**Background**

We sell farm machinery under our own name, through dealers, to rice growers and spraying contractors. Their fields are small, wet and often terraced, so tractors can't enter and people still carry knapsack sprayers. We need a battery-powered multirotor drone that sprays liquid pesticide. One person drives it to the field in a small van, sets it up and flies it. Our dealers do the repairs.

**Goals**

- Carry 10 kg of liquid per flight.
- Hover for 12 minutes, fully loaded, on one set of batteries.
- Spray at least 2 L/min, over a strip at least 3 m wide from 2 m above the crop.
- Stop dripping when the spray is switched off.
- Pack down, batteries and propellers in place, to 750 x 750 x 550 mm. One person does this without tools.
- Let a dealer change a propeller blade, a nozzle or a complete rotor support with hand tools.

**Constraints**

- Take-off mass is 25 kg at most, the legal limit for our customers' licences.
- We expect to sell 500 a year.
- It should cost no more than 3,000 euros to make, without batteries and transmitter.
- Spray tips and their strainers follow ISO 8169, since growers buy them locally.
- It works at 0 to 40 °C in sun, dust, light rain and its own spray mist, and is rinsed with water after use. Everything that the liquid touches must withstand common pesticides.
- It lands on rough ground with a full tank, at up to 2 g.

**Design reasoning**

## What 25 kg asks of the rotors

I size for a full tank and a little over the limit: 26.0 kg, or 64 N per rotor with four rotors. An 813 mm propeller sweeps 0.519 m², so the ideal hover power is 64^1.5 / √(2 × 1.2 × 0.519) = 460 W. At 70% efficiency that is about 655 W at the shaft. With motor losses and the pump, the craft draws about 66 A at 44.4 V, or 2.9 kW.

Two 6-cell, 16 Ah packs hold 710 Wh, which lasts 14.5 minutes if they are emptied.

| Choice | Taken | Alternative | Why the alternative loses |
|---|---|---|---|
| Propeller | 813 mm | 762 mm | 1.07 times the rotor power: 11.5 minutes at 25 kg, instead of 12.3 |
| Rotors | four | six | two more motors, controllers and arms against the cost aim |
| Packs | in series, 44.4 V | in parallel, 22.2 V | full thrust needs 480 A instead of 240 A |
| Nozzles | on side booms | under the rotors | outer nozzles 0.92 m apart instead of 1.77 m |
| Boom | folds twice | folds once | reaches about 680 mm behind the centre when folded |
| Arm lock | screwed sleeve | side latch | pulls at one point, and needs 2.5 kN to keep the joint shut |

Six rotors might survive a failed motor. Four won't. I chose them for cost, but the hazard stays open: the buyer has to say whether a crash in a cleared field is bearable. The flight controller must fence the craft into that field. The margin round it has to be worked out from the height and speed that the controller allows.

The rotors stand 650 mm from the centre, so neighbours are 919 mm apart and their tips clear by 106 mm.

| At each rotor | Needed | Available |
|---|---|---|
| Torque in hover, 2,170 rpm | 655 W / 227 rad/s = 2.9 N m | 3.0 N m rated |
| Torque at 146 N, 3,280 rpm | 2.9 × (3,280/2,170)² = 6.6 N m | 6.6 N m peak, for seconds |
| Controller current at full thrust | 60 A | 80 A |
| Thrust on the 6901 bearings | 146 N | static rating above 1 kN |

The flight controller caps full thrust at 146 N, still over twice that in hover, since 156 N would ask 7.1 N m of the motors. Both torques rest on the assumed 70%, with 3% in hand in hover and nothing at full thrust. They have to be measured, and a stronger motor fitted if they run higher. Direct drive needs no reducer. The blades swing on pivots: rotation pulls them straight, and they fold by hand.

## Arms that fold without losing stiffness

The open rotors cover about 1.7 m, so the arms must fold. Each has a vertical pin 312 mm from the centre and swings 135° to lie along the body. The pin is only a hinge. In flight two flat faces butt, and a sleeve with an M42 x 1.5 thread screws across them.

Full thrust bends this joint by 146 N × 338 mm = 49 N m. If the sleeve carried all of it, its 2.1 mm wall would see 16 MPa. Eight turns free it, and it then slides back along the arm.

The 35 x 1.5 mm stub sees the most bending where it leaves its outer clamp: 146 N × 478 mm = 70 N m, or 55 MPa. 6061-T6 yields at about 276 MPa.

Two clamps, 64 mm apart, pass this to two plates. The outer clamp pushes with 146 × 548/64 = 1.25 kN, so the plates are 7075-T6. The bottom plate is 2 mm thick. A top plate of 2 mm would yield, by estimate, with one rotor alone at about 160 N, only a tenth above full thrust. So it is 3 mm thick. It then takes 77% of the load that the two plates share, instead of half, and yields at about 160 × (3/2)² × 50/77 = 234 N.

## Liquid low, packs on top of it

The tank hangs between the legs, its upper sides parallel to them. The packs lie in an 18 mm deep bay in its top and come out toward the tail. They sit 40 mm aft of the centre, against the liquid in the tank's nose.

The sump takes the outlet to the lowest point. Its elbow still clears flat ground by 34 mm. Rough ground can reach it, so it needs a guard, which isn't in the model yet.

On a 2 g landing each foot takes 26.0 × 9.81 × 2 / 4 = 128 N. At the socket's mouth that bends an 18 x 1 mm leg to 70 MPa. On rough ground two feet may take it all, at 140 MPa; one alone would yield, at about 280 MPa. The worst share has to be worked out, and the leg's wall thickened to suit. A brace above each socket passes the moment to both plates.

## Spray outside the rotors' wash

The booms put the outer nozzles 887 mm from the centre, just beyond the propellers' 866 mm. They open with a 5° rise and lock with detent pins.

Four size 015 flat-fan tips pass 4 × 0.59 × √(3.5/3) = 2.5 L/min at 3.5 bar. The bought 12 V pump gives 4.5 L/min open, and its bypass holds that pressure. A diaphragm valve at each nozzle opens at 0.7 bar and shuts below it.

## Materials and processes at 500 a year

| Pieces | Material | Process | What it asks of the shape |
|---|---|---|---|
| Frame plates | aluminium 7075-T6 | laser-cut | flat |
| Arms, legs, skids, booms | aluminium 6061-T6 tube | sawn, drilled in jigs | straight, cross-drilled |
| Folds, sleeves, clamps, hubs, motor base and bell | aluminium 6061-T6 | turned, milled | few set-ups |
| Motor mounts and covers | aluminium A380 | die-cast | 2° draft |
| Tank clamps | aluminium 6063-T6 | extruded, sliced | one section |
| Battery tray | aluminium 5052-H32 | laser-cut, bent | two bends |
| Canopy, lower shell | ASA | vacuum-formed | 3° draft, no undercuts |
| Tank | HDPE | rotation-moulded | even wall, round edges |
| Blades, tees, boom folds | PA6-GF30 | injection-moulded | side cores in tees and folds |
| Nozzle hangers and bodies | PP-GF30 | injection-moulded | threads cut afterwards |
| Seals | EPDM; FKM in the liquid's path | moulded, die-cut | simple rings |

The cost aim settles two of these. Carbon tubes and plates would save about half a kilogram, by estimate, but cost more than aluminium. Injection moulds for two large shells would have only 500 sets a year to pay for them.

Stators, magnet rings, bearings, speed controllers, flight electronics, pump, flow meter, valves, tips and fittings are bought.

## Wires and hoses past the folds

Power runs from the packs through 6 AWG leads to a central board, then by 12 AWG leads through each arm. A rubber bung grips the harness at both ends of the arm, so the slack for folding stays between them. The speed controller sits in the motor mount and sheds its heat through the cover.

A regulator makes 12 V for the pump, whose leads run down one leg. The 8 mm hoses run under the booms and sag a little.

## Building and repairing it

1. Bottom plate with clamps and electronics, then the lower shell and leg sockets.
2. Legs, rails and skids, built flat for each side.
3. Tank with tray and pump, hung between the legs.
4. Arms, motors and mount covers.
5. Braces, top plate and canopy.
6. Booms and hoses, then propellers, then packs.

The blades come off with the two bolts of their hub's strap, and are replaced as a pair matched by weight. For an arm, the dealer lifts the canopy, unplugs the harness, removes one key screw and slackens two clamp screws. The top plate has holes over these, and stays on.

## Check against the brief

| Target | Verdict |
|---|---|
| 10 kg of liquid | Missed within the legal limit: nine litres. The tank holds about 11.7 L by estimate |
| 25 kg take-off | Missed with ten litres. I allowed 14.5 kg dry; the estimate with wiring is 16.0 kg, so 26.0 kg. The dry mass must fall by 1.0 kg plus what a main fuse, a current sensor, the elbow's guard and thicker legs add; carbon tubes, at a higher cost, give only part of it, and where the rest comes from has to be worked out |
| 12 minutes | Missed with ten litres: 11.6 minutes by calculation with a fifth of the charge kept in reserve, 14.5 to empty packs. At 25 kg it is 11.6 × (26.0/25)^1.5 = 12.3 minutes, to be tested in hover, since the 70% efficiency is assumed |
| 2 L/min | 2.5 L/min by calculation; to be tested |
| 3 m strip | To be tested; the wash decides it |
| No dripping | Valve at every nozzle; to be tested |
| 750 x 750 x 550 mm | Met: about 640 x 655 x 491 mm |
| Folding without tools | Met: hand-turned sleeves and pull-out pins |
| Hand-tool repairs | Met: screws and plugs |
| ISO 8169 tips | Met: tip flange, tip body and strainer of 15, 12.4 and 10.8 mm enter bores of 16, 12.9 and 11.2 mm |
| Weather, rinsing, pesticides | Missed by the polyurethane hoses: some pesticides' solvents attack them, so they need a resistant material. The rest is to be tested. The foam rings at the legs stop spray, not a jet |
| 2 g landing | Not shown on rough ground. Legs at 70 MPa if four feet share the load; the whole gear is to be tested |
| 3,000 euros | Not costed. Four rotors, aluminium tube and formed shells serve it |

Weak spots, all still open:

- The top plate's strength is only an estimate. It needs a load test before flight, with one rotor alone at full thrust.
- The pump regulator's controller runs close to its temperature limit at the pump's starting current. Its heat at 40 °C in sun has to be worked out, and its cooling improved if it goes over.
- There is no main fuse or current sensor. Charge is judged by voltage, and the plugs are the only isolator. They are rated for 110 A and carry 240 A at full thrust, for seconds only. The packs need a current sensor and a fuse that carries 240 A for seconds, yet opens before plugs or leads overheat. The fuse's rating, and a place for both, have to be worked out.

## What the model still lacks

The model that follows doesn't have the lighter frame, the main fuse, the current sensor, the elbow's guard or the resistant hoses yet. All of them hold up its release, and so does the legs' wall until their worst load is worked out.

design.py (build123d, millimetres) builds the pieces and their assembly, and ends with product, the parts list, where each made piece names the folder of its shop programs. Its other words: bodies: what moves as one, the first standing still; joins: how the copies of a body hold; joints: a tree, each at 0 in the pose drawn; stops: copies that meet at the end of a range; order: each copy with the way it comes from, and how far; show: about six seconds of the product at work; carries: the load of its use; yearly: how many are made in a year; spec: the ratings, loads, sizes and flows of such a product; drives: what moves each axis; tools: tool points with their payload; balances: it walks, flies, swims or balances; harnesses: wires and cables with their ends, holds and runs, cut to length. Part 1 of 4:

FILE: design.py
"""Ten-litre folding crop-spraying quadcopter. The booms lie along x; the nose and the filler point to -y."""
import functools
import math

from build123d import *


# Arms, measured outward from the centre
ARM_Z = 405
ARM_ANGLES = (45, 135, 225, 315)
ARM_D, STUB_WALL, ARM_WALL = 35, 1.5, 1
ARM_FIT, LEAD_IN = ARM_D + 0.1, 0.5  # bore of an open clamp, and the chamfer of each bore that a tube enters
RING_LEAD_IN = (1.5, 0.4)  # 15 degrees on the arm tube's ends, for the sleeve's O-ring (ISO 3601-2)
STUB_R = 96
FOLD_R = 312
ROTOR_R = 650
CLAMP_RS = (102, 166)
CLAMP_W, CLAMP_H, CLAMP_T, CLAMP_SLIT, CLAMP_SCREW_Y, CLAMP_TAP = 56, 42, 12, 2, 23, 8
JAW_SCREW_Y, JAW_TAP = 15, 7.2  # the top plate's screw beside the pinch screw
BUNG_D, BUNG_L, BUNG_FLANGE, BUNG_WALL, BUNG_BORE, BUNG_GRIP = 33.2, 14, 2, 1.8, 8.6, 6

# Arm folds
FOLD_ANGLE = 135
PIN_Y, PIN_D, PIN_L, KNUCKLE_R, KNUCKLE_BLEND = 14, 4, 24, 4, 6.5
NECK_D, LOCK_THREAD, LOCK_PITCH, LOCK_L = 40, 42, 1.5, 12
FORK_L, TONGUE_L, TONGUE_W, FOLD_PLAY, RELIEF, CHEEK_Y = 29, 18, 14, 0.2, 9, 3
BOND_LINE, SPIGOT_WALL, FORK_SPIGOT, TONGUE_SPIGOT = 0.15, 3.15, 32, 32
WINDOW_D, WINDOW_Y, WINDOW_L = 22, -2, 13  # cable way
TUBE_SCREW, KEY_HOLE = 9, 3.1  # from the tube's end
SLEEVE_D, SLEEVE_LIP = 47, 6.5
LOCK_RING, RING_GROOVE_D, RING_GROOVE = 1.5, 37.7, (3, 5)  # an O-ring in the lip, squeezed by a tenth, keeps grit out and the sleeve from shaking loose
FLUTES, FLUTE_D, FLUTE_DEPTH, FLUTE_L = 16, 8, 1.2, 28
CLIP_AT, CLIP_T, CLIP_JAW, CLIP_WALL, CLIP_W = 60, 12, 8, 4.5, 33
CLIP_LIP = ((0, 15.2), (10, 15.2), (14.5, 17.8))  # throat and lead-in of each jaw
CLIP_SCREW_ANGLE, CLIP_SEAT, CLIP_COUNTERBORE, CLIP_DRILL = 35, 20.5, 6.5, 16

# Body: half outline of the shell from nose to tail; heights from the arm plane
SHELL_OUTLINE = ((48, -178), (86, -143), (105, -159), (159, -105), (144, -88), (144, 88), (159, 105), (105, 159), (86, 143), (55, 168))
SHELL_WALL, SHELL_DRAFT, SHELL_CORNER, SHELL_EDGE = 1.5, 3, 12, 7
DECK = 32.5
SHELL_WASHER = (7, 3, 1.5)
LAP, LAP_INSET = 6, 2.6  # the lower shell reaches up inside the canopy
# The hood is one skin over a turtle back, a spine that sweeps down to the nose, and a shoulder along each arm
CROWN_Y, CROWN_R = -8, 80  # the hood's rings grow round toward the crown, drawn by a circle of this radius
BACK = dict(top=69, along=290, across=228, centre=CROWN_Y)  # height, and the radii in which it falls away
SPINE = dict(top=86, along=228, across=190, centre=CROWN_Y, half=38, flank=32)
SHOULDER = dict(top=54, along=800, across=260, centre=-2, half=32, flank=24)
HOOD_BLEND, HOOD_CREASE, HOOD_ROLL = 4, 4, 6.5  # widths of the valleys, of the crests' edges, and of the roll into the rim
HOOD_RINGS, HOOD_POINTS = 36, 132
DIMPLE_R, DIMPLE_D, DIMPLE_FLANK = 152, 10, 40  # a screw lies sunk in each shoulder
KEEL = dict(top=55, radius=330, half=42, centre=-28, flank=45)
SEAL_D, SEAL_FLANGE_D, SEAL_L, SEAL_FLANGE, SEAL_SQUEEZE, SEAL_STRETCH = 41, 47, 15, 3, 0.4, 0.7
PLATE_T, ROOF_T, PLATE_INSET, PLATE_CORNER, HATCH = 2, 3, 8, 3, 91  # the bottom plate's thickness, then the top plate's
TOP_NOTCH, BOTTOM_NOTCH = (196, 134, 30), (130, 120, 16)  # width, distance and corner of each plate's cut-outs at nose and tail
TOP_WAIST = (184, 131, 30)  # and of those at the top plate's sides, under the hood's flanks
FLOOR_HATCH, HEAD_HOLES = 47, {3: 6.5, 4: 7.6}
RIM_TAPE = (4, 1.5)  # foam in the lap of the shells
POST_D, POST_L, CANOPY_POST_L = 8, 8, 11
BELLY_POSTS = [(x, y) for x in (-124, 124) for y in (-28, 28)]
BOARD_POSTS = [(x, y) for x in (-56, 56) for y in (-15, 15)]
# Grommets in the belly: bore, hole, places
GROMMETS = {"Lead grommet": (7, 12, [(12, 141), (-12, 141)]), "Pump grommet": (5.5, 10, [(-42, 138)])}
KEEL_DRAIN = 3
LAMP_AT, LAMP_D = (42, 138), 16

# Rotor units, from the rotor's axis in the arm plane
MOUNT_D, MOUNT_H, MOUNT_WALL, MOUNT_TOP, MOUNT_GAP, MOUNT_DRAFT = 94, 21, 2, 3, 0.35, 2
MOUNT_REACH, TUBE_END, EAR_D, EAR_H, EAR_WEB = 90, 46, 9, 8, 3
MOUNT_SCREWS = [(x, y) for x in (-82, -60) for y in (-23, 23)] + [(50, 0)]
MOUNT_KEY_X, MOUNT_KEY_Z, MOUNT_LAND_D, MOUNT_PINCH, MOUNT_GASKET = -71, 21.5, 5.8, 0.1, (2.5, 1)
GATE_LAND = (14, 2)
MOTOR_D, MOTOR_H, MOTOR_PCD, PILOT_D = 90, 37, 40, 28
STATOR_D, STATOR_BORE, STATOR_Z, STATOR_H, COIL_END, SLOTS, POLES = 81, 56, 9, 18, 3.5, 36, 42
RING_BORE, RING_Z, RING_H, AIR_GAP = 87, 4, 27, 0.5
BEARING_BORE, BEARING_D, BEARING_W, BEARING_ZS = 12, 24, 6, (-2, 21)  # 6901
BEARING_PRESS = 0.01  # seats 24 M6
PRELOAD_WASHER = (15.8, 12.2, 1)  # as fitted
TOWER_D, POCKET_D, POCKET_Z = 29, 51, 7
SHAFT_D, SHAFT_BORE, SHAFT_HEAD_D, SHIM_T, CLIP_GROOVE = BEARING_BORE - 0.01, 7, 16, 0.5, (9, 1.15)  # 12 g6 slides through the bearings by hand
BELL_Z, BELL_WALL, BELL_BOSS_D, BELL_NOSE_D, BELL_BORE, BELL_PRESS = 28, 2, 36, 15.8, 12.5, 0.03
VANES, VANE_Z, VANE_WAY, VANE_CORNER = 10, 31.5, ((18.5, 4.5), (36, 10.2), (41, 8), (52, 8)), 3.2  # the bell is a fan: half outline of the way between two vanes
INLETS, INLET_R, INLET_W, INLET_CORNER = (60, 120, 180, 240, 300), 30, 22, 5  # notches in the base that let the cooling air in
PHASE_X, PHASE_SLOT, PHASE_HOLE, PHASE_BUNDLE = 34, (18, 9), 12, 7.5
ESC_SIZE, ESC_X, ESC_Z, ESC_TAP, ESC_SCREWS = (52, 43, 18.4), 12, 1.5, 8, [(6, -28), (6, 28)]
PHASE_SOCKET, PHASE_SOCKET_AT = (21, 9, 9), (2, -17)  # MR60
ESC_PAD, ESC_LEAD_DROP, DRAIN_AT = (46, 38, 3), 7, (-25, 0)  # the pad is squeezed by 0.9
HUB_W, HUB_BASE, HUB_H, HUB_PAD_D, HUB_DISC_D, HUB_PCD, PIVOT_R = 22, 4, 11, 22, 40, 30, 30
ROOT_D, ROOT_T, BUSH_D, BUSH_BORE, BLADE_WASHER_T, STRAP_T = 26, 6, 10, 5.1, 0.5, 3
BLADE_RING, BLADE_RING_GAP = 1.5, 1.2  # an O-ring presses the washers on the root with about 110 N
PROP_D = 813  # 32 x 11.7 inch
# Blade sections from the pivot: place, leading edge, trailing edge, thickness, pitch angle, rise, camber. A rotor lifts 64 N at about 2,170 rpm and 146 N at 3,280
BLADE = ((3, 11, -12, 5.6, 0, 0, 0), (24, 13, -18, 5.6, 4, 0, 0.2), (48, 15, -26, 5.4, 14, 0, 1.8), (76, 21, -40, 5, 19, 0, 3.6), (110, 23, -44, 4.6, 17, 0.5, 4), (167, 23.5, -45, 4.1, 13, 1.5, 3.8),
         (221, 20, -39.5, 3.5, 10.5, 3, 3.4), (274, 17, -34, 2.8, 9, 4.5, 2.9), (322, 14, -28, 2.3, 8, 6, 2.4), (356, 12, -21, 1.9, 7, 7, 1.9), (PROP_D / 2 - PIVOT_R, 5, -17, 1.6, 6, 7.5, 1.2))
TRAILING_EDGE, BLADE_SWING = 0.8, (-140, 142)
PROP_ANGLES = (60, 25, -33, 0)  # from each arm
SPINS = (1, -1, 1, -1)

# Landing gear
TUBE_D, TUBE_WALL = 18, 1
TUBE_GRIP, BOLT_HOLE = TUBE_D + 0.1, 3.2  # bore of an open clamp, and the hole of an M3 cross bolt
SKID_X, SKID_Z, SKID_L = 249, 13, 500
SKID_BAND_L, SKID_BAND_YS, SKID_BAND_STRETCH = 24, (-238, -162, 238), 0.45  # the rubber bands that the craft stands on
LEG_Y, SPLAY = 70, 20
SOCKET_HEAD_D, SOCKET_HEAD, SOCKET_D, SOCKET_L, SOCKET_SEAT, SOCKET_BOLT, SOCKET_PITCH, SOCKET_CORE = 36, 15, 24, 47, 17, 34, 18, 14
SOCKET_HOLE_D, SOCKET_HOLE_SHIFT, SOCKET_TAP, LEG_BOLT_HOLE = 41, 3, 7, 4.1
BRACE, SOCKET_SEAL = (25, 6), (42, 3.3, 10.5)  # the seal: diameter, wall, height
TEE_D, TEE_RUN, TEE_BRANCH, TEE_SEAT, TEE_EAR, TEE_EAR_T, SLIT = 25, 36, 42, 11, (15, 17), 10, 1.5
TEE_BOLT, TEE_BOSS_D, BOLT_SEAT = 32, 7, 12.7
RAIL_Z = 131

# Tank, with heights from its top
TANK_Z, TANK_WALL, TANK_EDGE, TANK_GAP = 262, 2.5, 6.5, 16
WAIST, KEEL_DEPTH, KEEL_HALF = 82, 154, 62
TANK_SIDE = ((-280, 0), (-280, -18), (-180, -116), (-96, -KEEL_DEPTH), (112, -KEEL_DEPTH), (148, -100), (135, 0))
PROW = ((21, -280), (45, -257), (180, -56))  # half plan: the cheeks run from the filler back to the waist in one face
TANK_CORNER, TANK_CORNER_LEAN = 154, 13
SUMP_Y, SUMP_DEPTH, SUMP_W, SUMP_MOUTH = -88, 182, 52, (-58, -128, 150, 166)  # mouth: y, z, width, length
RECESS, RECESS_FLANKS = ((180, 10, -50), (60, -170, -130)), (24, -92)  # the broad diagonal recess under each cheek: its valley, and the slopes of its two faces
BAY_DEPTH, BAY_HALF, BAY_FRONT, BAY_DRAFT = 18, 99, -62, 25  # the packs lie sunk between the tank's shoulders
FILLER_Y = -230
FILLER = dict(thread=80, turns=3, bore=68, height=21)
OUTLET = dict(thread=42, turns=2, bore=26, height=16)
NECK_PITCH, NECK_DEPTH, NECK_FLAT, NECK_FLANK, NECK_PLAY, NECK_START = 3, 1, 0.9, 30, 0.2, 1.5  # the moulded thread of necks and caps, which starts so far inside the cap
NECK_CROWN, THREAD_CLOCK = 0.4, 180
GASKET_T, BASKET_D, BASKET_RIM = 2, 71, 0.6
CAP_WALL, CAP_TOP, CAP_BOSS, CAP_GAP, CAP_SPOKE = 3, 3, 4, 5, (2, 1.2)
TANK_CLAMP_Z, TANK_CLAMP_L, TANK_CLAMP_D, TANK_CLAMP_T, TANK_SCREW_Y, TANK_CLAMP_EAR = 236, 25, 23, 3, 22, (15.5, 4.75)
TANK_CLAMP_KEY = 12.5  # seat of the screw that keys the clamp to its leg
BOSS_D, BOSS_FLANGE_D, BOSS_L, BOSS_FLANGE = 12, 20, 11, 2  # blind polyethylene bosses, spin-welded into the wall and not moulded in
INSERT_D, INSERT_L = 7, 10  # the M5 thread in each
TRAY_W, TRAY_INSIDE, TRAY_T, TRAY_LIP, TRAY_SCREWS = 186, 183, 1.5, 11, [(x, y) for x in (-83, 83) for y in (-76, 76)]
PACK, PACK_PLUG, POLE_PITCH, POLE_L = (75, 180, 70), (30, 30, 14), 14, 6  # 6S 16 Ah, with a QS8 socket
PACK_Y, PACK_SOCKET = 40, (-22, 46)  # the packs lie aft, against the liquid in the prow; x and z of each one's socket
LOOP_W, LOOP_FOOT, LOOP_SPRING, LOOP_TOP = 20, 12, 67, 95  # each pack's carrying loop: heights of its ends, of its arch's springing and of its crown
SPACER, PACK_GAP = (170, 60, 2), 1.4  # foam between and under the packs, squeezed by the straps
LIP_TAPE = (150, 1.5, 8)  # foam on each lip of the tray
PACKS_HALF = PACK[0] + PACK_GAP / 2
BAND_W, BAND_T, BAND_YS = 20, 1.5, (-45, 45)

# Pump and plumbing
BRACKET_T, BRACKET_SCREWS = 2, [(x, y) for x in (-42, 42) for y in (28, 72)]
PUMP_Y, PUMP_DROP, PUMP_PORT_Y, PUMP_HALF = 55, 28, 40, 38
PUMP_SCREWS = [(x, y) for x in (-18, 18) for y in (-25, 25)]
METER_AT, METER_DROP, METER_HALF, METER_SCREWS = (-82, 8), 14, 29, [(-12, 0), (12, 0)]
SPLITTER_AT, SPLITTER_DROP, SPLITTER_HALF, SPLITTER_SCREWS = (82, 8), 8, 24, [(10, -10), (10, 10)]
PORT, PORT_L, FITTING_D, FITTING_L = 10, 7, 14, 22  # M10 x 1 ports for 8 mm push-in fittings
ELBOW_DROP, ELBOW_REACH = 14, 25

# Booms, measured outward from the rail
BOOM_RISE = 5
BOOM_ROOT, BOOM_MID, BOOM_END = 26, 356, 688
NOZZLE_ATS = (156, 674)
HINGE_D, HINGE_L, HINGE_FLOOR, HINGE_BOLT, HINGE_Y, LUG_D, LUG_H, WEB_T = 24, 32, 3, 22, 19.5, 14, 11, 5
TUBE_FIT, SPRING_WASHER, PIVOT_WASHER = TUBE_D + 0.2, (11, 5.3, 1.2), (15, 5.3, 1.2)
LOCK_Y, LOCK_LUG_D, LOCK_LUG_H, LOCK_PIN_D, LOCK_HOLE = -17.5, 10, 5, 4, 4.1  # a pin across from the pivot locks each fold open
BRACKET_W, BRACKET_EAR, BRACKET_EAR_T, PIVOT_HOLE = 28, 17.5, 10, 5.1
HANGER_W, HOSE_DROP, HANGER_DROP, BARREL_D, BARREL_HALF = 20, 27, 44, 17, 16
NOZZLE_D, NOZZLE_L, VALVE_DROP, VALVE_REACH, VALVE_THREAD = 14, 44, 16, 20, 14
STUD_D, STUD_L, COLLAR_D, COLLAR_H = 12, 8.5, 16, 2
PASSAGE, HANGER_CORE, VALVE_BOSS_D, NOZZLE_BORE, NOZZLE_FEED, NOZZLE_DRAIN, FILTER_BORE, FILTER_ROOM = 6, 11, 19.2, 4.5, 3.2, 1.7, 11.2, 19
CAP_THREAD, CAP_PITCH, CAP_GRIP, NOZZLE_CAP_D, NOZZLE_CAP_L = 18, 1.5, 7.5, 24, 20
CAP_TAP, CAP_DRILL, VALVE_TAP, VALVE_DRILL = 7.9, 10.2, 7.3, 8.9
TIP_FLANGE_D, TIP_D, TIP_FLANGE, TIP_GASKET_T = 15, 12.4, 2, 1.5  # ISO 8169 spray tip
FILTER_D, FILTER_L, FILTER_RIM = 10.8, 19, 1  # strainer for an ISO 8169 tip

# Electronics
BOARD_HALF, BOARD_T, ARM_SOCKET_R, ARM_SIGNAL_Y = 64, 2, 52, 17
MAIN_PAD, OUTLET_X, COMMAND_Y = (10, 52), 52, 48
TERMINAL, TERMINAL_PITCH, TERMINAL_HOLE, LUG_T = (10, 10, 7.5), 4.435, 1.85, 1.5  # REDCUBE M5
VOLTS, ARM_AMPS, PUMP_AMPS, PUMP_PEAK_AMPS = 44.4, 16.2, 3.75, 9.4  # in loaded hover; the pump as it starts
CONTROLLER, PAD_T, MODULE_CORNER = (40, 54, 15), 3, 3
CONTROLLER_SOCKETS = {"motors": (0, -18, 5), "satellites": (-10, -6, 6), "radio": (11, -6, 3), "power": (10, 7, 6), "pump": (-11, 7, 3), "lamp": (11, 19, 4)}  # x, y and pins of each JST GH
POWER_MODULE, POWER_MODULE_AT = (28, 40, 12), (100, 0)
RECEIVER, RECEIVER_AT = (40, 26, 12), (0, -98)
AERIAL, AERIAL_AT = (40, 8, 1), (52, -148)
GNSS_D, GNSS_H, GNSS_AT = 46, 13, (0, -112)
REGULATOR, REGULATOR_AT, REGULATOR_EARS = (44, 62, 10), (-92, 0), 70
CASE_L, CASE_WALL, CASE_FLOOR, CASE_CORNER, CASE_LEDGE = 78, 1.5, 2.5, 3.2, 2.5
REGULATOR_PAD, REGULATOR_PAD_AT, KEY_WAY_D = (26, 14, 5), (0, -8), 6
REGULATOR_BOARD, REGULATOR_SEAT, REGULATOR_SCREWS = (38, 56, 1.6), 6.5, [(15.5, -24.5), (-15.5, 24.5)]

CLEAR = {3: 3.4, 4: 4.5, 5: 5.5}
PLATE_Z = ARM_Z - CLAMP_H / 2 - PLATE_T  # underside of the bottom plate
FLOOR_Z = PLATE_Z + PLATE_T
ROOF_Z = ARM_Z + CLAMP_H / 2 + ROOF_T
LEAN = math.radians(SPLAY)
STUB_L = FOLD_R - FORK_L - STUB_R
ARM_L = ROTOR_R - TUBE_END - BUNG_FLANGE - FOLD_R - TONGUE_L
LEG_TOP = (PLATE_Z - SKID_Z) / math.cos(LEAN)
LEG_L = LEG_TOP - SOCKET_SEAT - TEE_SEAT
RAIL_L = 2 * (LEG_Y - TEE_SEAT)
INNER_BOOM_L = BOOM_MID - BOOM_ROOT - 2 * HINGE_FLOOR
OUTER_BOOM_L = BOOM_END - BOOM_MID - HINGE_FLOOR
ROOT_STACK = ROOT_T + 2 * BLADE_WASHER_T + BLADE_RING_GAP
BELLY_Z = ARM_Z - DECK
UP = (Align.CENTER, Align.CENTER, Align.MIN)
DOWN = (Align.CENTER, Align.CENTER, Align.MAX)
CUT = Mode.SUBTRACT
HERE, FLIP, OVER = Pos(0, 0, 0), Rot(180, 0, 0), Rot(0, 180, 0)


def leg_x(z):
    return SKID_X - (z - SKID_Z) * math.tan(LEAN)


def circle_of(d, count, start=45):
    return [(d / 2 * math.cos(a), d / 2 * math.sin(a)) for a in (math.radians(start + 360 * k / count) for k in range(count))]


def both_sides(half):
    return [*half, *((-x, y) for x, y in reversed(half))]


def shifted(points, by):
    return [(x + by[0], y + by[1]) for x, y in points]


def facing(at, way):
    return Plane(at, z_dir=way).location


def outline(points, plane=Plane.XY, corner=0):
    with BuildSketch(plane) as sketch:
        with BuildLine():
            Polyline(*points, close=True)
        make_face()
        if corner:
            fillet(sketch.vertices(), corner)
    return sketch.sketch


def turned(profile, mode=Mode.ADD):
    """Revolves (radius, z) points about Z."""
    revolve(outline(profile, Plane.XZ), Axis.Z, mode=mode)


def rod(d, start, end, mode=Mode.ADD):
    """A boss or a hole between two points."""
    way = Vector(end) - Vector(start)
    with Locations(facing(start, way)):
        Cylinder(d / 2, way.length, align=UP, mode=mode)


def holes(d, points, low=-50, high=50):
    with Locations(*((x, y, low) for x, y in points)):
        Cylinder(d / 2, high - low, align=UP, mode=CUT)


def drilled(d, at, way, depth):
    """A blind hole with the drill's point."""
    with Locations(facing(at, way)):
        Cylinder(d / 2, depth, align=UP, mode=CUT)
        with Locations((0, 0, depth)):
            Cone(d / 2, 0, 0.3 * d, align=UP, mode=CUT)


def lead_in(d, at, way, size=LEAD_IN):
    """The chamfer of a bore that runs from its mouth along way."""
    with Locations(facing(at, way)):
        Cone(d / 2 + size, d / 2 - size, 2 * size, align=UP, mode=CUT)


def hexagon(flats, low, high, mode=Mode.ADD):
    with BuildSketch(Plane.XY.offset(low)) as sketch:
        RegularPolygon(flats / 2, 6, major_radius=False)
    extrude(sketch.sketch, high - low, mode=mode)


def tube(d, wall, length, cross=()):
    """Along Z from 0; cross: (diameter, z, direction) of each hole through both walls."""
    with BuildPart() as part:
        Cylinder(d / 2, length, align=UP)
        Cylinder(d / 2 - wall, length, align=UP, mode=CUT)
        for size, z, way in cross:
            rod(size, Vector(0, 0, z) - Vector(way) * d, Vector(0, 0, z) + Vector(way) * d, CUT)
    return part.part


# ---------------------------------------------------------------- body
SOCKETS = [(side * leg_x(PLATE_Z), y) for side in (1, -1) for y in (-LEG_Y, LEG_Y)]
SOCKET_HOLES = [(x + math.copysign(SOCKET_HOLE_SHIFT, x), y) for x, y in SOCKETS]
BELLY_OPENINGS = [(d, [(-x, y) for x, y in places]) for d, places in ((SOCKET_HOLE_D, SOCKET_HOLES), *(size[1:] for size in GROMMETS.values()), (LAMP_D + 0.5, [LAMP_AT]))]
SOCKET_PATTERN = [(u * SOCKET_PITCH / 2, v * SOCKET_PITCH / 2) for u in (-1, 1) for v in (-1, 1)]
SOCKET_SCREWS = [(x + u, y + v) for x, y in SOCKETS for u, v in SOCKET_PATTERN]
BRACES = [(x, y - math.copysign(SOCKET_PITCH / 2, y)) for x, y in SOCKETS]
BRACE_HOLES = [(side * SOCKET_PITCH / 2, 0) for side in (-1, 1)]
BRACE_SCREWS = [(x, y) for x, y in SOCKET_SCREWS if abs(y) < LEG_Y]
BACK_SCREWS, JAW_SCREWS, PINCH_SCREWS, CLAMP_KEYS = ([tuple(Vector(r, y).rotate(Axis.Z, a))[:2] for a in ARM_ANGLES for r in CLAMP_RS] for y in (-CLAMP_SCREW_Y, JAW_SCREW_Y, CLAMP_SCREW_Y, 0))
CANOPY_POSTS, CANOPY_SEAT = circle_of(2 * DIMPLE_R, 4), ROOF_Z - ARM_Z + CANOPY_POST_L + SHELL_WALL
STUB_KEYS = CLAMP_KEYS[::2]  # in the inner clamps, where the stub is not bent
CASE_SCREWS = [(REGULATOR_AT[0], REGULATOR_AT[1] + side * REGULATOR_EARS / 2) for side in (-1, 1)]


def shell_outline(inset):
    with BuildSketch() as sketch:
        add(outline(both_sides(SHELL_OUTLINE), corner=SHELL_CORNER))
        if inset:
            offset(amount=-inset)
    return sketch.sketch


def tub(inset, rim, skin, past):
    """The drafted wall and flat deck of a shell, skin under its outside; the wall runs on past the rim."""
    with BuildPart() as part:
        foot = shell_outline(inset + skin - past * math.tan(math.radians(SHELL_DRAFT)))
        extrude(Pos(0, 0, rim - past) * foot, DECK - skin - rim + past, dir=(0, 0, 1), taper=SHELL_DRAFT)
        fillet(part.faces().sort_by(Axis.Z)[-1].edges(), SHELL_EDGE - skin)
    return part.part


def arch(skin, top, radius, half, centre, flank):
    """A ridge with sloping flanks that rises from the deck along y and sinks into it again."""
    depth, slope = top - DECK + 6, math.radians(flank)
    crest = half - skin * math.tan(slope / 2)
    with BuildPart() as part:
        with BuildSketch(Plane.XZ.offset(-centre)) as section:
            Polygon(*both_sides([(crest + depth / math.tan(slope), top - skin - depth), (crest, top - skin)]), align=None)
            fillet(section.vertices().group_by(Axis.Y)[-1], 14 - skin)
        hub = Axis((0, centre, top - radius), (1, 0, 0))
        revolve(section.sketch.rotate(hub, -60), hub, 120)
        split(bisect_by=Plane.XY.offset(DECK - skin - 0.7))
    return part.part


def blended(width, *heights):
    """The highest of them, with a fillet where one takes over from another."""
    return width * math.log(sum(math.exp(z / width) for z in heights))


def swell(x, y, top, along, across, centre, half=0, flank=0):
    """Height of a crowned ridge along y, whose flanks fall away beyond half its width."""
    return top - (y - centre) ** 2 / (2 * along) - x ** 2 / (2 * across) - blended(HOOD_CREASE, 0, x - half, -x - half) * math.tan(math.radians(flank))


def hood_point(rim, bearing, share):
    """The point of the hood that lies this share of the way along a rib, which starts at the rim and reaches the crown from that bearing."""
    crown, t = Vector(0, CROWN_Y), math.sin(share * math.pi / 2) ** 2
    x, y, _ = spot = crown + (rim - crown) * (1 - t) ** 2 + Vector(0, -CROWN_R).rotate(Axis.Z, bearing) * 2 * t * (1 - t)
    arms = (spot.rotate(Axis.Z, side * ARM_ANGLES[0]) for side in (-1, 1))
    roof = blended(HOOD_BLEND, swell(x, y, **BACK), swell(x, y, **SPINE), *(swell(arm.X, arm.Y, **SHOULDER) for arm in arms))
    return Vector(x, y, LAP + (roof - LAP) * math.sqrt(1 - math.exp(-(spot - rim).length / HOOD_ROLL)))


def hood_rings(skin, past):
    """Closed rows of points from the skirt's edge to the crown, skin under the outside."""
    lean = math.tan(math.radians(SHELL_DRAFT))
    side = Wire(split(shell_outline(LAP * lean), Plane.YZ, mode=Mode.PRIVATE).edges().filter_by(lambda edge: edge.center().X > 1))
    half = side.positions([2 * k / HOOD_POINTS for k in range(HOOD_POINTS // 2 + 1)])[::1 if (side @ 0).Y < 0 else -1]
    rim = [*half, *(Vector(-p.X, p.Y) for p in half[-2:0:-1])]
    outward = lambda ring, k, up: (ring[(k + 1) % HOOD_POINTS] - ring[k - 1]).cross(up).normalized()
    rings = []
    for share in ((k + 0.5) / (HOOD_RINGS + 1.5) for k in range(HOOD_RINGS)):
        ring, above = ([hood_point(p, 360 * k / HOOD_POINTS, s) for k, p in enumerate(rim)] for s in (share, share + 0.001))
        rings.append([p - outward(ring, k, above[k] - p) * skin for k, p in enumerate(ring)])
    skirt = [[Vector(p.X, p.Y, z) + outward(rings[0], k, Vector(0, 0, 1)) * (LAP - z) * lean for k, p in enumerate(rings[0])] for z in range(-past, LAP, 2)]
    return [*skirt, *rings[:-1], [Vector(p.X, p.Y, rings[-1][0].Z) for p in rings[-1]]]


@functools.cache
def canopy_form(skin=0, past=0):
    """The hood as a solid, skin under its outside; the skirt runs on past the rim."""
    slope = math.radians(DIMPLE_FLANK)
    floor = DIMPLE_D / 2 + skin * math.tan(slope / 2)
    sections = [Wire(Edge.make_spline(ring, periodic=True, parameters=list(range(HOOD_POINTS + 1)))) for ring in hood_rings(skin, past)]
    with BuildPart() as part:
        add(Solid.make_loft(sections))
        with Locations(*((x, y, CANOPY_SEAT - skin) for x, y in CANOPY_POSTS)):
            Cone(floor, floor + DIMPLE_D, DIMPLE_D * math.tan(slope), align=UP, mode=CUT)
    return part.part


@functools.cache
def belly_form(skin=0, past=0):
    with BuildPart() as part:
        add(tub(LAP_INSET, -LAP, skin, past))
        add(arch(skin, **KEEL))
    return part.part


def arm_openings():
    for angle in ARM_ANGLES:
        way = Vector(1, 0, 0).rotate(Axis.Z, angle)
        rod(SEAL_D, way * CLAMP_RS[1], way * FOLD_R, CUT)


def make_canopy():
    with BuildPart() as part:
        add(canopy_form())
        add(canopy_form(SHELL_WALL, 1), mode=CUT)
        arm_openings()
        holes(CLEAR[3], CANOPY_POSTS)
    return part.part


def make_lower_shell():
    """Keel upward, as it comes off its tool."""
    with BuildPart() as part:
        add(belly_form())
        add(belly_form(SHELL_WALL, 1), mode=CUT)
        arm_openings()
        holes(CLEAR[3], BELLY_POSTS)
        for d, places in BELLY_OPENINGS:
            holes(d, places, low=DECK - SHELL_EDGE - 2)
        holes(KEEL_DRAIN, [(0, KEEL["centre"])], DECK, KEEL["top"] + 1)
    return part.part


def rim_tape(way):
    """The length of foam tape between two arms, on that side of the body."""
    width, thick = RIM_TAPE
    with BuildPart() as part:
        with BuildSketch(Plane.XY.offset(1)):
            add(shell_outline(SHELL_WALL - 0.1))
            add(shell_outline(SHELL_WALL - 0.1 + thick), mode=CUT)
        extrude(amount=width)
        arm_openings()
    return part.solids().sort_by(Axis((0, 0, 0), way))[-1]


def frame_plate(thick, hatch, *notches):
    """notches: the pair at nose and tail, then that at the sides."""
    with BuildSketch() as plan:
        add(shell_outline(PLATE_INSET))
        for (width, distance, corner), bearing in zip(notches, (90, 0)):
            with PolarLocations(distance, 2, bearing):
                RectangleRounded(width, width, corner, align=(Align.MIN, Align.CENTER), mode=CUT)
        offset(amount=-PLATE_CORNER)
        offset(amount=PLATE_CORNER)  # rounds the points beside the notches
        Circle(hatch, mode=CUT)
    extrude(plan.sketch, thick, dir=(0, 0, 1))


def make_bottom_plate():
    with BuildPart() as part:
        frame_plate(PLATE_T, FLOOR_HATCH, BOTTOM_NOTCH)
        holes(CLEAR[4], BACK_SCREWS + PINCH_SCREWS)
        holes(CLEAR[3], SOCKET_SCREWS + BELLY_POSTS + BOARD_POSTS + CASE_SCREWS)
    return part.part


def make_top_plate():
    """It lifts off over the heads of the screws that key and clamp the arms."""
    with BuildPart() as part:
        frame_plate(ROOF_T, HATCH, TOP_NOTCH, TOP_WAIST)
        holes(CLEAR[4], BACK_SCREWS + JAW_SCREWS)
        holes(CLEAR[3], CANOPY_POSTS + BRACE_SCREWS)
        holes(HEAD_HOLES[4], PINCH_SCREWS)
        holes(HEAD_HOLES[3], STUB_KEYS)
        holes(KEY_WAY_D, shifted(REGULATOR_SCREWS[1:], REGULATOR_AT))
    return part.part


def make_leg_brace():
    """Stands between the plates over a leg socket, and hands the leg's moment to both as shear."""
    with BuildPart() as part:
        Box(*BRACE, CLAMP_H, align=UP)
        holes(CLEAR[3], BRACE_HOLES)
    return part.part


def make_post():
    """Tapped M3 right through."""
    return tube(POST_D, (POST_D - 3) / 2, POST_L)


def make_canopy_post():
    return tube(POST_D, (POST_D - 3) / 2, CANOPY_POST_L)


def make_arm_clamp():
    """The bore lies along X. The screw on the +y side draws the slit shut; one in the crown keys the stub."""
    with BuildPart() as part:
        Box(CLAMP_T, CLAMP_W, CLAMP_H)
        rod(ARM_FIT, (-CLAMP_T, 0, 0), (CLAMP_T, 0, 0), CUT)
        lead_in(ARM_FIT, (CLAMP_T / 2, 0, 0), (-1, 0, 0))
        holes(3, [(0, 0)], low=0)
        drilled(3.3, (0, JAW_SCREW_Y, CLAMP_H / 2), (0, 0, -1), JAW_TAP + 1.1)
        holes(4, [(0, JAW_SCREW_Y)], low=CLAMP_H / 2 - JAW_TAP)
        with Locations((0, CLAMP_W / 2, 0)):
            Box(CLAMP_T, CLAMP_W, CLAMP_SLIT, mode=CUT)
        holes(CLEAR[4], [(0, CLAMP_SCREW_Y)], low=0)
        holes(4, [(0, CLAMP_SCREW_Y)], high=0)
        holes(3.3, [(0, -CLAMP_SCREW_Y)])
        holes(4, [(0, -CLAMP_SCREW_Y)], low=CLAMP_H / 2 - CLAMP_TAP)
        holes(4, [(0, -CLAMP_SCREW_Y)], high=CLAMP_TAP - CLAMP_H / 2)
    return part.part


def make_arm_seal():
    bore, seat = ARM_D / 2 - SEAL_STRETCH, SEAL_D / 2 + SEAL_SQUEEZE
    with BuildPart() as part:
        turned([(bore, 0), (seat, 0), (seat, SEAL_L), (SEAL_FLANGE_D / 2, SEAL_L), (SEAL_FLANGE_D / 2 - 1, SEAL_L + SEAL_FLANGE), (bore, SEAL_L + SEAL_FLANGE)])
    return part.part


def make_cable_bung():
    """Lines the mouth of an arm, grips the harness and keeps water out. z = 0 is the tube's end."""
    r, bore, floor = BUNG_D / 2, BUNG_BORE / 2, BUNG_L - BUNG_WALL
    with BuildPart() as part:
        turned([(r - BUNG_WALL, -BUNG_FLANGE), (ARM_D / 2, -BUNG_FLANGE), (ARM_D / 2, 0), (r, 0), (r, BUNG_L - 1), (r - 1, BUNG_L), (bore + BUNG_WALL, BUNG_L),
                (bore + BUNG_WALL, floor + BUNG_GRIP), (bore, floor + BUNG_GRIP), (bore, floor), (r - BUNG_WALL, floor)])
    return part.part


# ---------------------------------------------------------------- arms
FOLDED = Pos(0, PIN_Y) * Rot(0, 0, FOLD_ANGLE) * Pos(0, -PIN_Y)
CLIP = FOLDED * Plane((CLIP_AT, 0, 0), x_dir=(0, -1, 0), z_dir=(1, 0, 0)).location  # from the fold; its mouth looks along its own X
CLIP_FOOT_X = round(CLIP.position.X - (CLIP.position.Y - ARM_D / 2) / math.tan(math.radians(FOLD_ANGLE - 90)))
CLIP_WAYS = [Vector(0, 1, 0).rotate(Axis.X, side * CLIP_SCREW_ANGLE) for side in (-1, 1)]
ALONG_X = Rot(0, 90, 0)  # lays a piece's Z along X; its X then points down
CLIP_FOOT = (CLIP.inverse() * Pos(CLIP_FOOT_X, ARM_D / 2, 0)).position.X
CLIP_SEATS = [facing(Vector(CLIP_FOOT_X, 0, 0) + way * CLIP_SEAT, way) for way in CLIP_WAYS]
STUB_CLIP_Z, STUB_CLIP_WAYS = FOLD_R + CLIP_FOOT_X - STUB_R, [way.rotate(Axis.Y, -90) for way in CLIP_WAYS]
STUB_HOLES, ARM_HOLES = [(CLEAR[3], STUB_L - TUBE_SCREW, (1, 0, 0))], [(KEY_HOLE, TUBE_SCREW, (1, 0, 0))]
STUB_KEY_Z, ARM_KEY_Z = CLAMP_RS[0] - STUB_R, ROTOR_R + MOUNT_KEY_X - FOLD_R - TONGUE_L  # holes in the upper wall set the rotor's axis upright


def make_arm_stub():
    with BuildPart() as part:
        add(tube(ARM_D, STUB_WALL, STUB_L, STUB_HOLES))
        rod(KEY_HOLE, (0, 0, STUB_KEY_Z), (-ARM_D, 0, STUB_KEY_Z), CUT)
        for way in STUB_CLIP_WAYS:
            rod(3, (0, 0, STUB_CLIP_Z), Vector(0, 0, STUB_CLIP_Z) + way * ARM_D, CUT)
    return part.part


def make_arm_tube():
    """Two set screws, sunk below the sleeve's way, key it to the tongue."""
    with BuildPart() as part:
        add(tube(ARM_D, ARM_WALL, ARM_L, ARM_HOLES))
        rod(KEY_HOLE, (0, 0, ARM_KEY_Z), (-ARM_D, 0, ARM_KEY_Z), CUT)
        for z, inward in ((0, 1), (ARM_L, -1)):
            turned([(ARM_D / 2, z + inward * RING_LEAD_IN[0]), (ARM_D / 2, z), (ARM_D / 2 - RING_LEAD_IN[1], z)], CUT)
    return part.part


def knuckle_outline(side):
    """Plan of a fold half on that side of the joint: butt face, knuckle, and the slope that stops the fold."""
    far = 100
    with BuildSketch() as sketch:
        add(outline([(0, -NECK_D), (0, PIN_Y), (side * far, PIN_Y + far / math.tan(math.radians(FOLD_ANGLE / 2))), (side * far, -NECK_D)]))
        with Locations((0, PIN_Y)):
            Circle(KNUCKLE_R)
        fillet(sketch.vertices().filter_by(lambda v: abs(math.hypot(v.X, v.Y - PIN_Y) - KNUCKLE_R) < 0.01 and abs(v.Y - PIN_Y) > 0.1), KNUCKLE_BLEND)
    return sketch.sketch


def fold_profile(collar, spigot, r):
    """A fold half as turned; collar: (distance from the joint, radius) as far as the tube's end; then the spigot's length and radius."""
    length, bore = collar[-1][0], r - SPIGOT_WALL
    end = length + spigot
    return [(-KNUCKLE_R - 1, 0), (-KNUCKLE_R - 1, NECK_D / 2), *collar, (length, r), (end - 0.8, r), (end, r - 0.8), (end, bore + 1), (end - 1, bore), (WINDOW_L, bore), (WINDOW_L, 0)]


def fold_half(side, collar, spigot, spigot_r, pin_hole):
    length = collar[-1][0]
    with BuildPart() as part:
        revolve(outline([(side * x, -r) for x, r in fold_profile(collar, spigot, spigot_r)]), Axis.X)
        extrude(knuckle_outline(side), NECK_D, both=True, mode=Mode.INTERSECT)
        rod(WINDOW_D, (-WINDOW_L - 1, WINDOW_Y, 0), (WINDOW_L + 1, WINDOW_Y, 0), CUT)
        mouth = (-side * LEAD_IN, WINDOW_Y, 0)
        lead_in(WINDOW_D, mouth, (side, 0, 0), 2 * LEAD_IN)
        rod(WINDOW_D + 4 * LEAD_IN, mouth, (-side * WINDOW_L, WINDOW_Y, 0), CUT)
        holes(pin_hole, [(0, PIN_Y)])
        holes(3, [(side * (length + TUBE_SCREW), 0)])
    return part.part


FORK_R, TONGUE_R = (ARM_D / 2 - wall - BOND_LINE for wall in (STUB_WALL, ARM_WALL))
FORK = (-1, [(FORK_L - LOCK_L, NECK_D / 2), (FORK_L - LOCK_L, LOCK_THREAD / 2), (FORK_L - 1, LOCK_THREAD / 2), (FORK_L, NECK_D / 2)], FORK_SPIGOT, FORK_R, PIN_D - 0.02)
TONGUE = (1, [(TONGUE_L - 0.3, NECK_D / 2), (TONGUE_L, NECK_D / 2 - 0.3)], TONGUE_SPIGOT, TONGUE_R, PIN_D + 0.03)


def make_fold_fork():
    with BuildPart() as part:
        add(fold_half(*FORK))
        with Locations((0, PIN_Y, 0)):
            Box(2 * RELIEF, 2 * PIN_Y, TONGUE_W, mode=CUT)
    return part.part


def make_fold_tongue():
    with BuildPart() as part:
        add(fold_half(*TONGUE))
        with Locations(*((0, PIN_Y, side * (TONGUE_W - FOLD_PLAY + NECK_D) / 2) for side in (-1, 1))):
            Box(2 * RELIEF, 2 * (PIN_Y - CHEEK_Y), NECK_D, mode=CUT)
    return part.part


def make_lock_sleeve(fluted=True):
    """Along Z from its threaded mouth. Its lip pulls the tongue's collar against the fork."""
    seat, out, bore, thread = FORK_L + TONGUE_L, SLEEVE_D / 2, NECK_D / 2 + 0.05, LOCK_THREAD / 2
    end, lip, groove = seat + SLEEVE_LIP, ARM_D / 2 + 0.15, RING_GROOVE_D / 2
    near, far = (seat + z for z in RING_GROOVE)
    with BuildPart() as part:
        turned([(thread, 0), (out - 0.8, 0), (out - 0.3, 0.5), (out - 0.3, end - FLUTE_L - 4), (out, end - FLUTE_L - 2), (out, end - 2), (out - 2, end), (lip, end), (lip, far),
                (groove, far), (groove, near), (lip, near), (lip, seat), (bore, seat), (bore, LOCK_L + 4), (thread + 0.1, LOCK_L + 4), (thread + 0.1, LOCK_L + 1), (thread, LOCK_L + 1)])
        if fluted:
            holes(FLUTE_D, circle_of(SLEEVE_D + FLUTE_D - 2 * FLUTE_DEPTH, FLUTES, 0), end - FLUTE_L, end)
    return part.part


def make_arm_clip(machined=True):
    """Its jaws lie round Z and open toward +x; the folding arm spreads each by 2.3 mm. Its foot sits aslant on the stub."""
    stub = CLIP.inverse()
    jaw, foot = ARM_D / 2 + CLIP_JAW, CLIP_FOOT
    with BuildPart() as part:
        with BuildSketch():
            Rectangle(CLIP_T - foot, CLIP_W, align=(Align.MAX, Align.CENTER))
            Rectangle(CLIP_T - foot, CLIP_W - 2 * CLIP_WALL, align=(Align.MAX, Align.CENTER), mode=CUT)
            Circle(jaw - 1, mode=CUT)
        extrude(amount=CLIP_T / 2, taper=1)
        with BuildSketch():
            Circle(jaw)
            Circle(ARM_D / 2, mode=CUT)
            lip = [*CLIP_LIP, (CLIP_LIP[-1][0], jaw), (jaw + 1, jaw)]
            Polygon(*((x, -y) for x, y in lip), *reversed(lip), align=None, mode=CUT)
        extrude(amount=CLIP_T / 2, taper=1)
        mirror(about=Plane.XY)
        with BuildPart():  # the saddle is a shell between the two webs
            with Locations(stub * ALONG_X):
                Cylinder(ARM_D / 2 + CLIP_WALL, FOLD_R, align=DOWN)
            Box(2 * (CLIP_T - foot) - 0.4, CLIP_W - CLIP_WALL, CLIP_T, mode=Mode.INTERSECT)
        with Locations(stub * ALONG_X):
            Cylinder(ARM_D / 2, FOLD_R, align=DOWN, mode=CUT)
        if machined:
            with Locations(*(stub * seat for seat in CLIP_SEATS)):
                Cylinder(CLEAR[3] / 2, CLIP_SEAT, align=DOWN, mode=CUT)
                drilled(CLIP_COUNTERBORE, (0, 0, CLIP_DRILL + 0.3), (0, 0, -1), CLIP_DRILL)
    return part.part


# ---------------------------------------------------------------- rotor units
def mount_half(top):
    """Half a can with half a tube clamp, open toward -z."""
    lean, out = math.tan(math.radians(MOUNT_DRAFT)) * MOUNT_H, MOUNT_D / 2
    with BuildPart() as part:
        turned([(0, MOUNT_GAP), (out, MOUNT_GAP), (out - lean, MOUNT_H), (0, MOUNT_H)])
        fillet(part.faces().sort_by(Axis.Z)[-1].edges(), 2)
        with BuildPart():
            revolve(outline([(-MOUNT_REACH - 1, 0), (-MOUNT_REACH, ARM_D / 2 + 2.5), (-TUBE_END + 10, ARM_D / 2 + 2.5), (-TUBE_END + 10, 0)]), Axis.X)
            split(bisect_by=Plane.XY.offset(MOUNT_GAP))
        with BuildSketch(Plane.XY.offset(MOUNT_GAP)):
            for a, b in (MOUNT_SCREWS[0:3:2], MOUNT_SCREWS[1:4:2], (MOUNT_SCREWS[4], (out - 6, 0))):
                SlotCenterPoint(((a[0] + b[0]) / 2, a[1]), a, EAR_D)
        extrude(amount=EAR_WEB, taper=MOUNT_DRAFT)
        with Locations(*((x, y, MOUNT_GAP) for x, y in MOUNT_SCREWS)):
            Cone(EAR_D / 2 - 0.4, EAR_D / 2 - 0.7, EAR_H - MOUNT_GAP, align=UP)
        with Locations((*MOUNT_SCREWS[4], MOUNT_PINCH)):  # the halves meet here once they have closed on tube and gasket
            Cylinder(MOUNT_LAND_D / 2, MOUNT_GAP, align=UP)
        with Locations((0, out - 0.75, MOUNT_GAP)):
            Box(GATE_LAND[0], 1.5, GATE_LAND[1], align=UP)  # a flat to trim the gate on
        with BuildPart(mode=CUT) as room:
            turned([(0, 0), (out - MOUNT_WALL, 0), (out - MOUNT_WALL - lean, MOUNT_H - top), (0, MOUNT_H - top)])
            fillet(room.faces().sort_by(Axis.Z)[-1].edges(), 1.5)
        rod(ARM_D, (-MOUNT_REACH - 2, 0, 0), (-TUBE_END, 0, 0), CUT)
        rod(ARM_D - 4, (-TUBE_END, 0, 0), (0, 0, 0), CUT)
    return part.part


def make_motor_mount(machined=True):
    ceiling = MOUNT_H - MOUNT_TOP
    with BuildPart() as part:
        add(mount_half(MOUNT_TOP))
        with Locations(*((x, y, ESC_Z) for x, y in ESC_SCREWS)):
            Cone(3.2, 3.9, ceiling, align=UP)
        with Locations((MOUNT_KEY_X, 0, MOUNT_KEY_Z)):
            Cone(4.5, 4.2, 3.5, align=DOWN)
        with BuildSketch(Plane.XY.offset(ceiling)):
            with Locations((PHASE_X, 0)):
                Circle(PHASE_HOLE / 2)
            Circle(PILOT_D / 2 - 0.5)
        extrude(amount=MOUNT_TOP, taper=5, mode=CUT)
        if machined:
            holes(PILOT_D, [(0, 0)])
            holes(CLEAR[4], circle_of(MOTOR_PCD, 4))
            holes(3, [*MOUNT_SCREWS, (MOUNT_KEY_X, 0)])
            for x, y in ESC_SCREWS:
                drilled(2.5, (x, y, ESC_Z), (0, 0, 1), ESC_TAP + 2)
            holes(3, ESC_SCREWS, high=ESC_Z + ESC_TAP)
    return part.part


def make_mount_cover(machined=True):
    """The speed controller's heat sink."""
    with BuildPart() as part:
        add(mount_half(MOUNT_WALL))
        if machined:
            holes(CLEAR[3], [*MOUNT_SCREWS, DRAIN_AT])
    return part.part


def make_mount_gasket():
    """Closed-cell foam round the can and along both sides of the tube."""
    width, thick = MOUNT_GASKET
    with BuildPart() as part:
        with BuildSketch():
            Circle(MOUNT_D / 2)
            Rectangle(MOUNT_REACH, ARM_FIT + 2 * width, align=(Align.MAX, Align.CENTER))
            Circle(MOUNT_D / 2 - width, mode=CUT)
            Rectangle(MOUNT_REACH, ARM_FIT, align=(Align.MAX, Align.CENTER), mode=CUT)
        extrude(amount=thick)
    return part.part


def make_motor_base(milled=True):
    low, high = BEARING_ZS[0], BEARING_ZS[1] + BEARING_W
    seat, carrier, top = (BEARING_D - BEARING_PRESS) / 2, STATOR_BORE / 2 - 0.02, STATOR_Z + STATOR_H
    with BuildPart() as part:
        turned([(seat + 0.3, low), (PILOT_D / 2 - 0.45, low), (PILOT_D / 2 - 0.05, low + 0.4), (PILOT_D / 2 - 0.05, 0), (MOTOR_D / 2 - 1, 0), (MOTOR_D / 2 - 1, 2), (carrier + 1, 2), (carrier + 1, STATOR_Z),
                (carrier, STATOR_Z), (carrier, top - 0.5), (carrier - 0.5, top), (seat + 0.3, high), (seat, high - 0.3), (seat, BEARING_ZS[1]),
                (seat - 1, BEARING_ZS[1]), (seat - 1, low + BEARING_W), (seat, low + BEARING_W), (seat, low + 0.3)])
        if milled:
            turned([(TOWER_D / 2, POCKET_Z), (POCKET_D / 2, POCKET_Z), (POCKET_D / 2, top), (TOWER_D / 2, top)], CUT)
            holes(4, circle_of(MOTOR_PCD, 4))
            with BuildSketch():
                with Locations((PHASE_X, 0)):
                    SlotOverall(*PHASE_SLOT, rotation=90)
                with Locations(*(Rot(0, 0, angle) * Pos(INLET_R + INLET_W / 2, 0) for angle in INLETS)):
                    RectangleRounded(INLET_W, INLET_W, INLET_CORNER)
            extrude(amount=2, mode=CUT)
    return part.part


def make_stator():
    with BuildPart() as part:
        with BuildSketch():
            Circle(STATOR_BORE / 2 + 2.5)
            Circle(STATOR_BORE / 2, mode=CUT)
            with PolarLocations(STATOR_D / 2 - 5.6, SLOTS):
                Rectangle(11, 3)
        extrude(amount=STATOR_H)
        with Locations((0, 0, STATOR_H / 2)):
            with PolarLocations(STATOR_D / 2 - 5.4, SLOTS):
                Box(8, 5, STATOR_H + 2 * COIL_END)
    return part.part


def make_magnet_ring():
    """The magnets in their spacer cage."""
    with BuildPart() as part:
        Cylinder(RING_BORE / 2 - 0.03, BELL_Z - STATOR_Z, align=UP)
        Cylinder(STATOR_D / 2 + AIR_GAP, BELL_Z - STATOR_Z, align=UP, mode=CUT)
        with PolarLocations(RING_BORE / 2, POLES):
            Box(10, 1, STATOR_H, align=UP, mode=CUT)
    return part.part


def make_flux_ring():
    return tube(MOTOR_D, (MOTOR_D - RING_BORE) / 2, RING_H)


def vane_way():
    return outline([*((r, -y) for r, y in VANE_WAY), *reversed(VANE_WAY)], corner=VANE_CORNER)

def make_rotor_bell(machined=True):
    """Vanes under its closed roof draw air up through the windings and throw it out of slots in the rim."""
    out, spigot, bore, rim = MOTOR_D / 2, RING_BORE / 2 - 0.03, BELL_BORE / 2, RING_Z + RING_H
    roof, hub, inside = MOTOR_H - BELL_WALL, BELL_Z + BELL_WALL, RING_BORE / 2 - BELL_WALL
    way = vane_way()
    with BuildPart() as part:
        turned([(bore, BELL_Z), (spigot - 0.4, BELL_Z), (spigot, BELL_Z + 0.4), (spigot, rim), (out, rim), (out, roof + 0.8), (out - 2, MOTOR_H), (bore, MOTOR_H)])
        if machined:
            turned([(BELL_NOSE_D / 2, BELL_Z), (BELL_NOSE_D / 2, hub), (BELL_BOSS_D / 2, hub), (BELL_BOSS_D / 2, VANE_Z), (inside, VANE_Z), (inside, BELL_Z)], CUT)
            with BuildSketch(Plane.XY.offset(BELL_Z)) as ways:
                with PolarLocations(0, VANES):
                    add(way)
            extrude(ways.sketch, roof - BELL_Z, mode=CUT)
            holes(3, circle_of(HUB_PCD, 4))
    return part.part


def make_motor_shaft():
    """Its head pilots the propeller hub and shuts the bore; the groove takes a DIN 6799 9 clip."""
    r, root, seat, groove = SHAFT_D / 2, CLIP_GROOVE[0] / 2, (BELL_BORE + BELL_PRESS) / 2, BEARING_ZS[0] - SHIM_T
    flank, low = groove - CLIP_GROOVE[1], groove - 3.5
    with BuildPart() as part:
        turned([(0, low), (r - 0.5, low), (r, low + 0.5), (r, flank), (root, flank), (root, groove), (r, groove), (r, BELL_Z + 0.3), (seat, BELL_Z + 1), (seat, MOTOR_H), (SHAFT_HEAD_D / 2 - 0.05, MOTOR_H),
                (SHAFT_HEAD_D / 2 - 0.05, MOTOR_H + 3), (0, MOTOR_H + 3)])
        drilled(SHAFT_BORE, (0, 0, low), (0, 0, 1), BELL_Z - low)
    return part.part


def make_speed_controller():
    """Potted in an aluminium case; the top of its ears is z = 0, and its heat leaves by the underside."""
    with BuildPart() as part:
        with BuildSketch():
            with Locations((ESC_X, 0)):
                RectangleRounded(*ESC_SIZE[:2], 6)
        extrude(amount=-ESC_SIZE[2])
        with BuildSketch():
            SlotCenterPoint((ESC_SCREWS[0][0], 0), ESC_SCREWS[0], 10)
        extrude(amount=-2)
        with Locations(PHASE_SOCKET_AT):
            Box(*PHASE_SOCKET, align=UP)
        holes(CLEAR[3], ESC_SCREWS)
    return part.part


PIVOTS = [(PIVOT_R, 0), (-PIVOT_R, 0)]


def make_propeller_hub():
    with BuildPart() as part:
        with BuildSketch() as plan:
            SlotCenterToCenter(2 * PIVOT_R, HUB_W)
            Circle(HUB_DISC_D / 2)
            fillet(plan.vertices().filter_by(lambda v: abs(v.X) < PIVOT_R - 1 and abs(v.Y) > 1), 6)
        extrude(amount=HUB_BASE)
        with Locations(*PIVOTS):
            Cylinder(HUB_PAD_D / 2, HUB_H, align=UP)
        holes(SHAFT_HEAD_D, [(0, 0)])
        holes(CLEAR[3], circle_of(HUB_PCD, 4))
        holes(5, PIVOTS)
    return part.part


def make_hub_strap():
    with BuildPart() as part:
        with BuildSketch():
            SlotCenterToCenter(2 * PIVOT_R, HUB_W)
            SlotOverall(PIVOT_R, 8, mode=CUT)
        extrude(amount=STRAP_T)
        holes(5.2, PIVOTS)
    return part.part


def make_blade_bush():
    """The bolt clamps it solid between hub and strap with 9 kN, and the blade swings on it."""
    return tube(BUSH_D - 0.15, (BUSH_D - 0.15 - BUSH_BORE) / 2, ROOT_STACK)


def mean_line(row, share, hand):
    """The point of a section's mean line, that share of the chord behind its leading edge."""
    x, lead, trail, _, angle, rise, camber = row
    y = lead + share * (trail - lead)
    return Vector(x, hand * y, rise + (y - (lead + trail) / 2) * math.tan(math.radians(angle)) + 4 * camber * share * (1 - share))


def aerofoil(row, hand):
    thick = row[3]
    heights = [(0.75, 0.3 * thick + 0.15), (0.5, 0.45 * thick), (0.28, 0.5 * thick), (0.12, 0.42 * thick), (0.03, 0.23 * thick)]
    skin = lambda side: [mean_line(row, 1, hand) + Vector(0, 0, side * TRAILING_EDGE / 2), *(mean_line(row, s, hand) + Vector(0, 0, side * h) for s, h in heights)]
    points = [*skin(1), mean_line(row, 0, hand), *reversed(skin(-1))]
    return Face(Wire([Edge.make_spline(points, parameters=list(range(len(points)))), Edge.make_line(points[-1], points[0])]))


def blade(hand):
    with BuildPart() as part:
        loft([aerofoil(row, hand) for row in BLADE])
        with BuildPart(Rot(0, 0, 180)):
            for side in (0, 180):
                Cone(ROOT_D / 2, ROOT_D / 2 - 0.1, ROOT_T / 2, align=UP, rotation=(side, 0, 0))
        holes(BUSH_D, [(0, 0)])
        split(bisect_by=Plane.YZ.offset(0.3 - ROOT_D / 2))  # a flat to trim the gate on
    return part.part


def make_blade_ccw():
    return blade(1)


def make_blade_cw():
    return blade(-1)


# ---------------------------------------------------------------- landing gear
def make_leg_socket(machined=True):
    """Z runs up the leg; the top is cut to lie flat under the plate."""
    top = SOCKET_HEAD_D / 2 * math.tan(LEAN) + 1
    with BuildPart() as part:
        turned([(SOCKET_CORE / 2, top), (SOCKET_HEAD_D / 2, top), (SOCKET_HEAD_D / 2, 1 - SOCKET_HEAD), (SOCKET_D / 2, -SOCKET_HEAD - 2), (SOCKET_D / 2, 0.5 - SOCKET_L), (SOCKET_D / 2 - 0.5, -SOCKET_L),
                (TUBE_D / 2 + 0.55, -SOCKET_L), (TUBE_D / 2 + 0.05, 0.5 - SOCKET_L), (TUBE_D / 2 + 0.05, -SOCKET_SEAT), (SOCKET_CORE / 2, -SOCKET_SEAT)])
        if machined:
            face = Plane(Rot(0, SPLAY, 0))
            split(bisect_by=face, keep=Keep.BOTTOM)
            for spot in SOCKET_PATTERN:
                at = face.from_local_coords(spot)
                drilled(2.5, at, -face.z_dir, SOCKET_TAP + 1.5)
                rod(3, at, at - face.z_dir * SOCKET_TAP, CUT)
            rod(LEG_BOLT_HOLE, (0, -SOCKET_D, -SOCKET_BOLT), (0, SOCKET_D, -SOCKET_BOLT), CUT)
    return part.part


def make_socket_seal():
    """A slanting slice of foam tube between the socket's head and the belly."""
    d, wall, height = SOCKET_SEAL
    face = Plane(Rot(0, SPLAY, 0))
    with BuildPart() as part:
        Cylinder(d / 2, d)
        Cylinder(d / 2 - wall, d, mode=CUT)
        split(bisect_by=face, keep=Keep.BOTTOM)
        split(bisect_by=face.offset(-height))
    return part.part


def along_leg(z):
    """How far a height lies up the leg, from the skid."""
    return (z - SKID_Z) / math.cos(LEAN)


# Cross bolts and key screws set the place and the turn of every fitting on these tubes
LEG_HOLES = [(LEG_BOLT_HOLE, LEG_L + SOCKET_SEAT - SOCKET_BOLT, (0, 1, 0)), (KEY_HOLE, along_leg(TANK_CLAMP_Z) - TEE_SEAT, (0, 1, 0)), *((BOLT_HOLE, z - TEE_SEAT, (1, 0, 0)) for z in (TEE_BOLT, along_leg(RAIL_Z)))]
SKID_HOLES = [(BOLT_HOLE, SKID_L / 2 + y, (1, 0, 0)) for y in (-LEG_Y, LEG_Y)]
RAIL_HOLES = [*((BOLT_HOLE, z, (1, 0, 0)) for z in (TEE_BOLT - TEE_SEAT, RAIL_L + TEE_SEAT - TEE_BOLT)), (BOLT_HOLE, RAIL_L / 2, Vector(0, 1, 0).rotate(Axis.Z, SPLAY - BOOM_RISE))]


def make_leg():
    return tube(TUBE_D, TUBE_WALL, LEG_L, LEG_HOLES)


def make_skid():
    return tube(TUBE_D, TUBE_WALL, SKID_L, SKID_HOLES)


def make_rail():
    return tube(TUBE_D, TUBE_WALL, RAIL_L, RAIL_HOLES)


def make_skid_band():
    """Slightly barrelled; it grips the skid hardest in its middle."""
    bore, half = TUBE_D / 2 - SKID_BAND_STRETCH, SKID_BAND_L / 2
    with BuildPart() as part:
        turned([(bore, 0), (bore + 0.2, half), (SKID_Z - 0.3, half), (SKID_Z, 0), (SKID_Z - 0.3, -half), (bore + 0.2, -half)])
        fillet(part.edges().filter_by(GeomType.CIRCLE).group_by(SortBy.RADIUS)[-2], 1.5)
    return part.part


def make_tube_plug():
    bore = TUBE_D / 2 - TUBE_WALL
    with BuildPart() as part:
        turned([(0, 3), (TUBE_D / 2 - 1, 3), (TUBE_D / 2 + 0.5, 0), (bore + 0.3, 0), (bore + 0.3, -9), (bore - 0.5, -10), (bore - 2.2, -10), (bore - 2.6, 0.5), (0, 0.5)])
    return part.part


def bolt_bosses(place):
    """Seats for the head and the nut of a cross bolt along that place's Z, and its hole."""
    with Locations(place, place * FLIP):
        Cone(TEE_BOSS_D / 2 + 0.3, TEE_BOSS_D / 2, BOLT_SEAT, align=UP)
    with Locations(place):
        Cylinder(BOLT_HOLE / 2, 2 * BOLT_SEAT, mode=CUT)
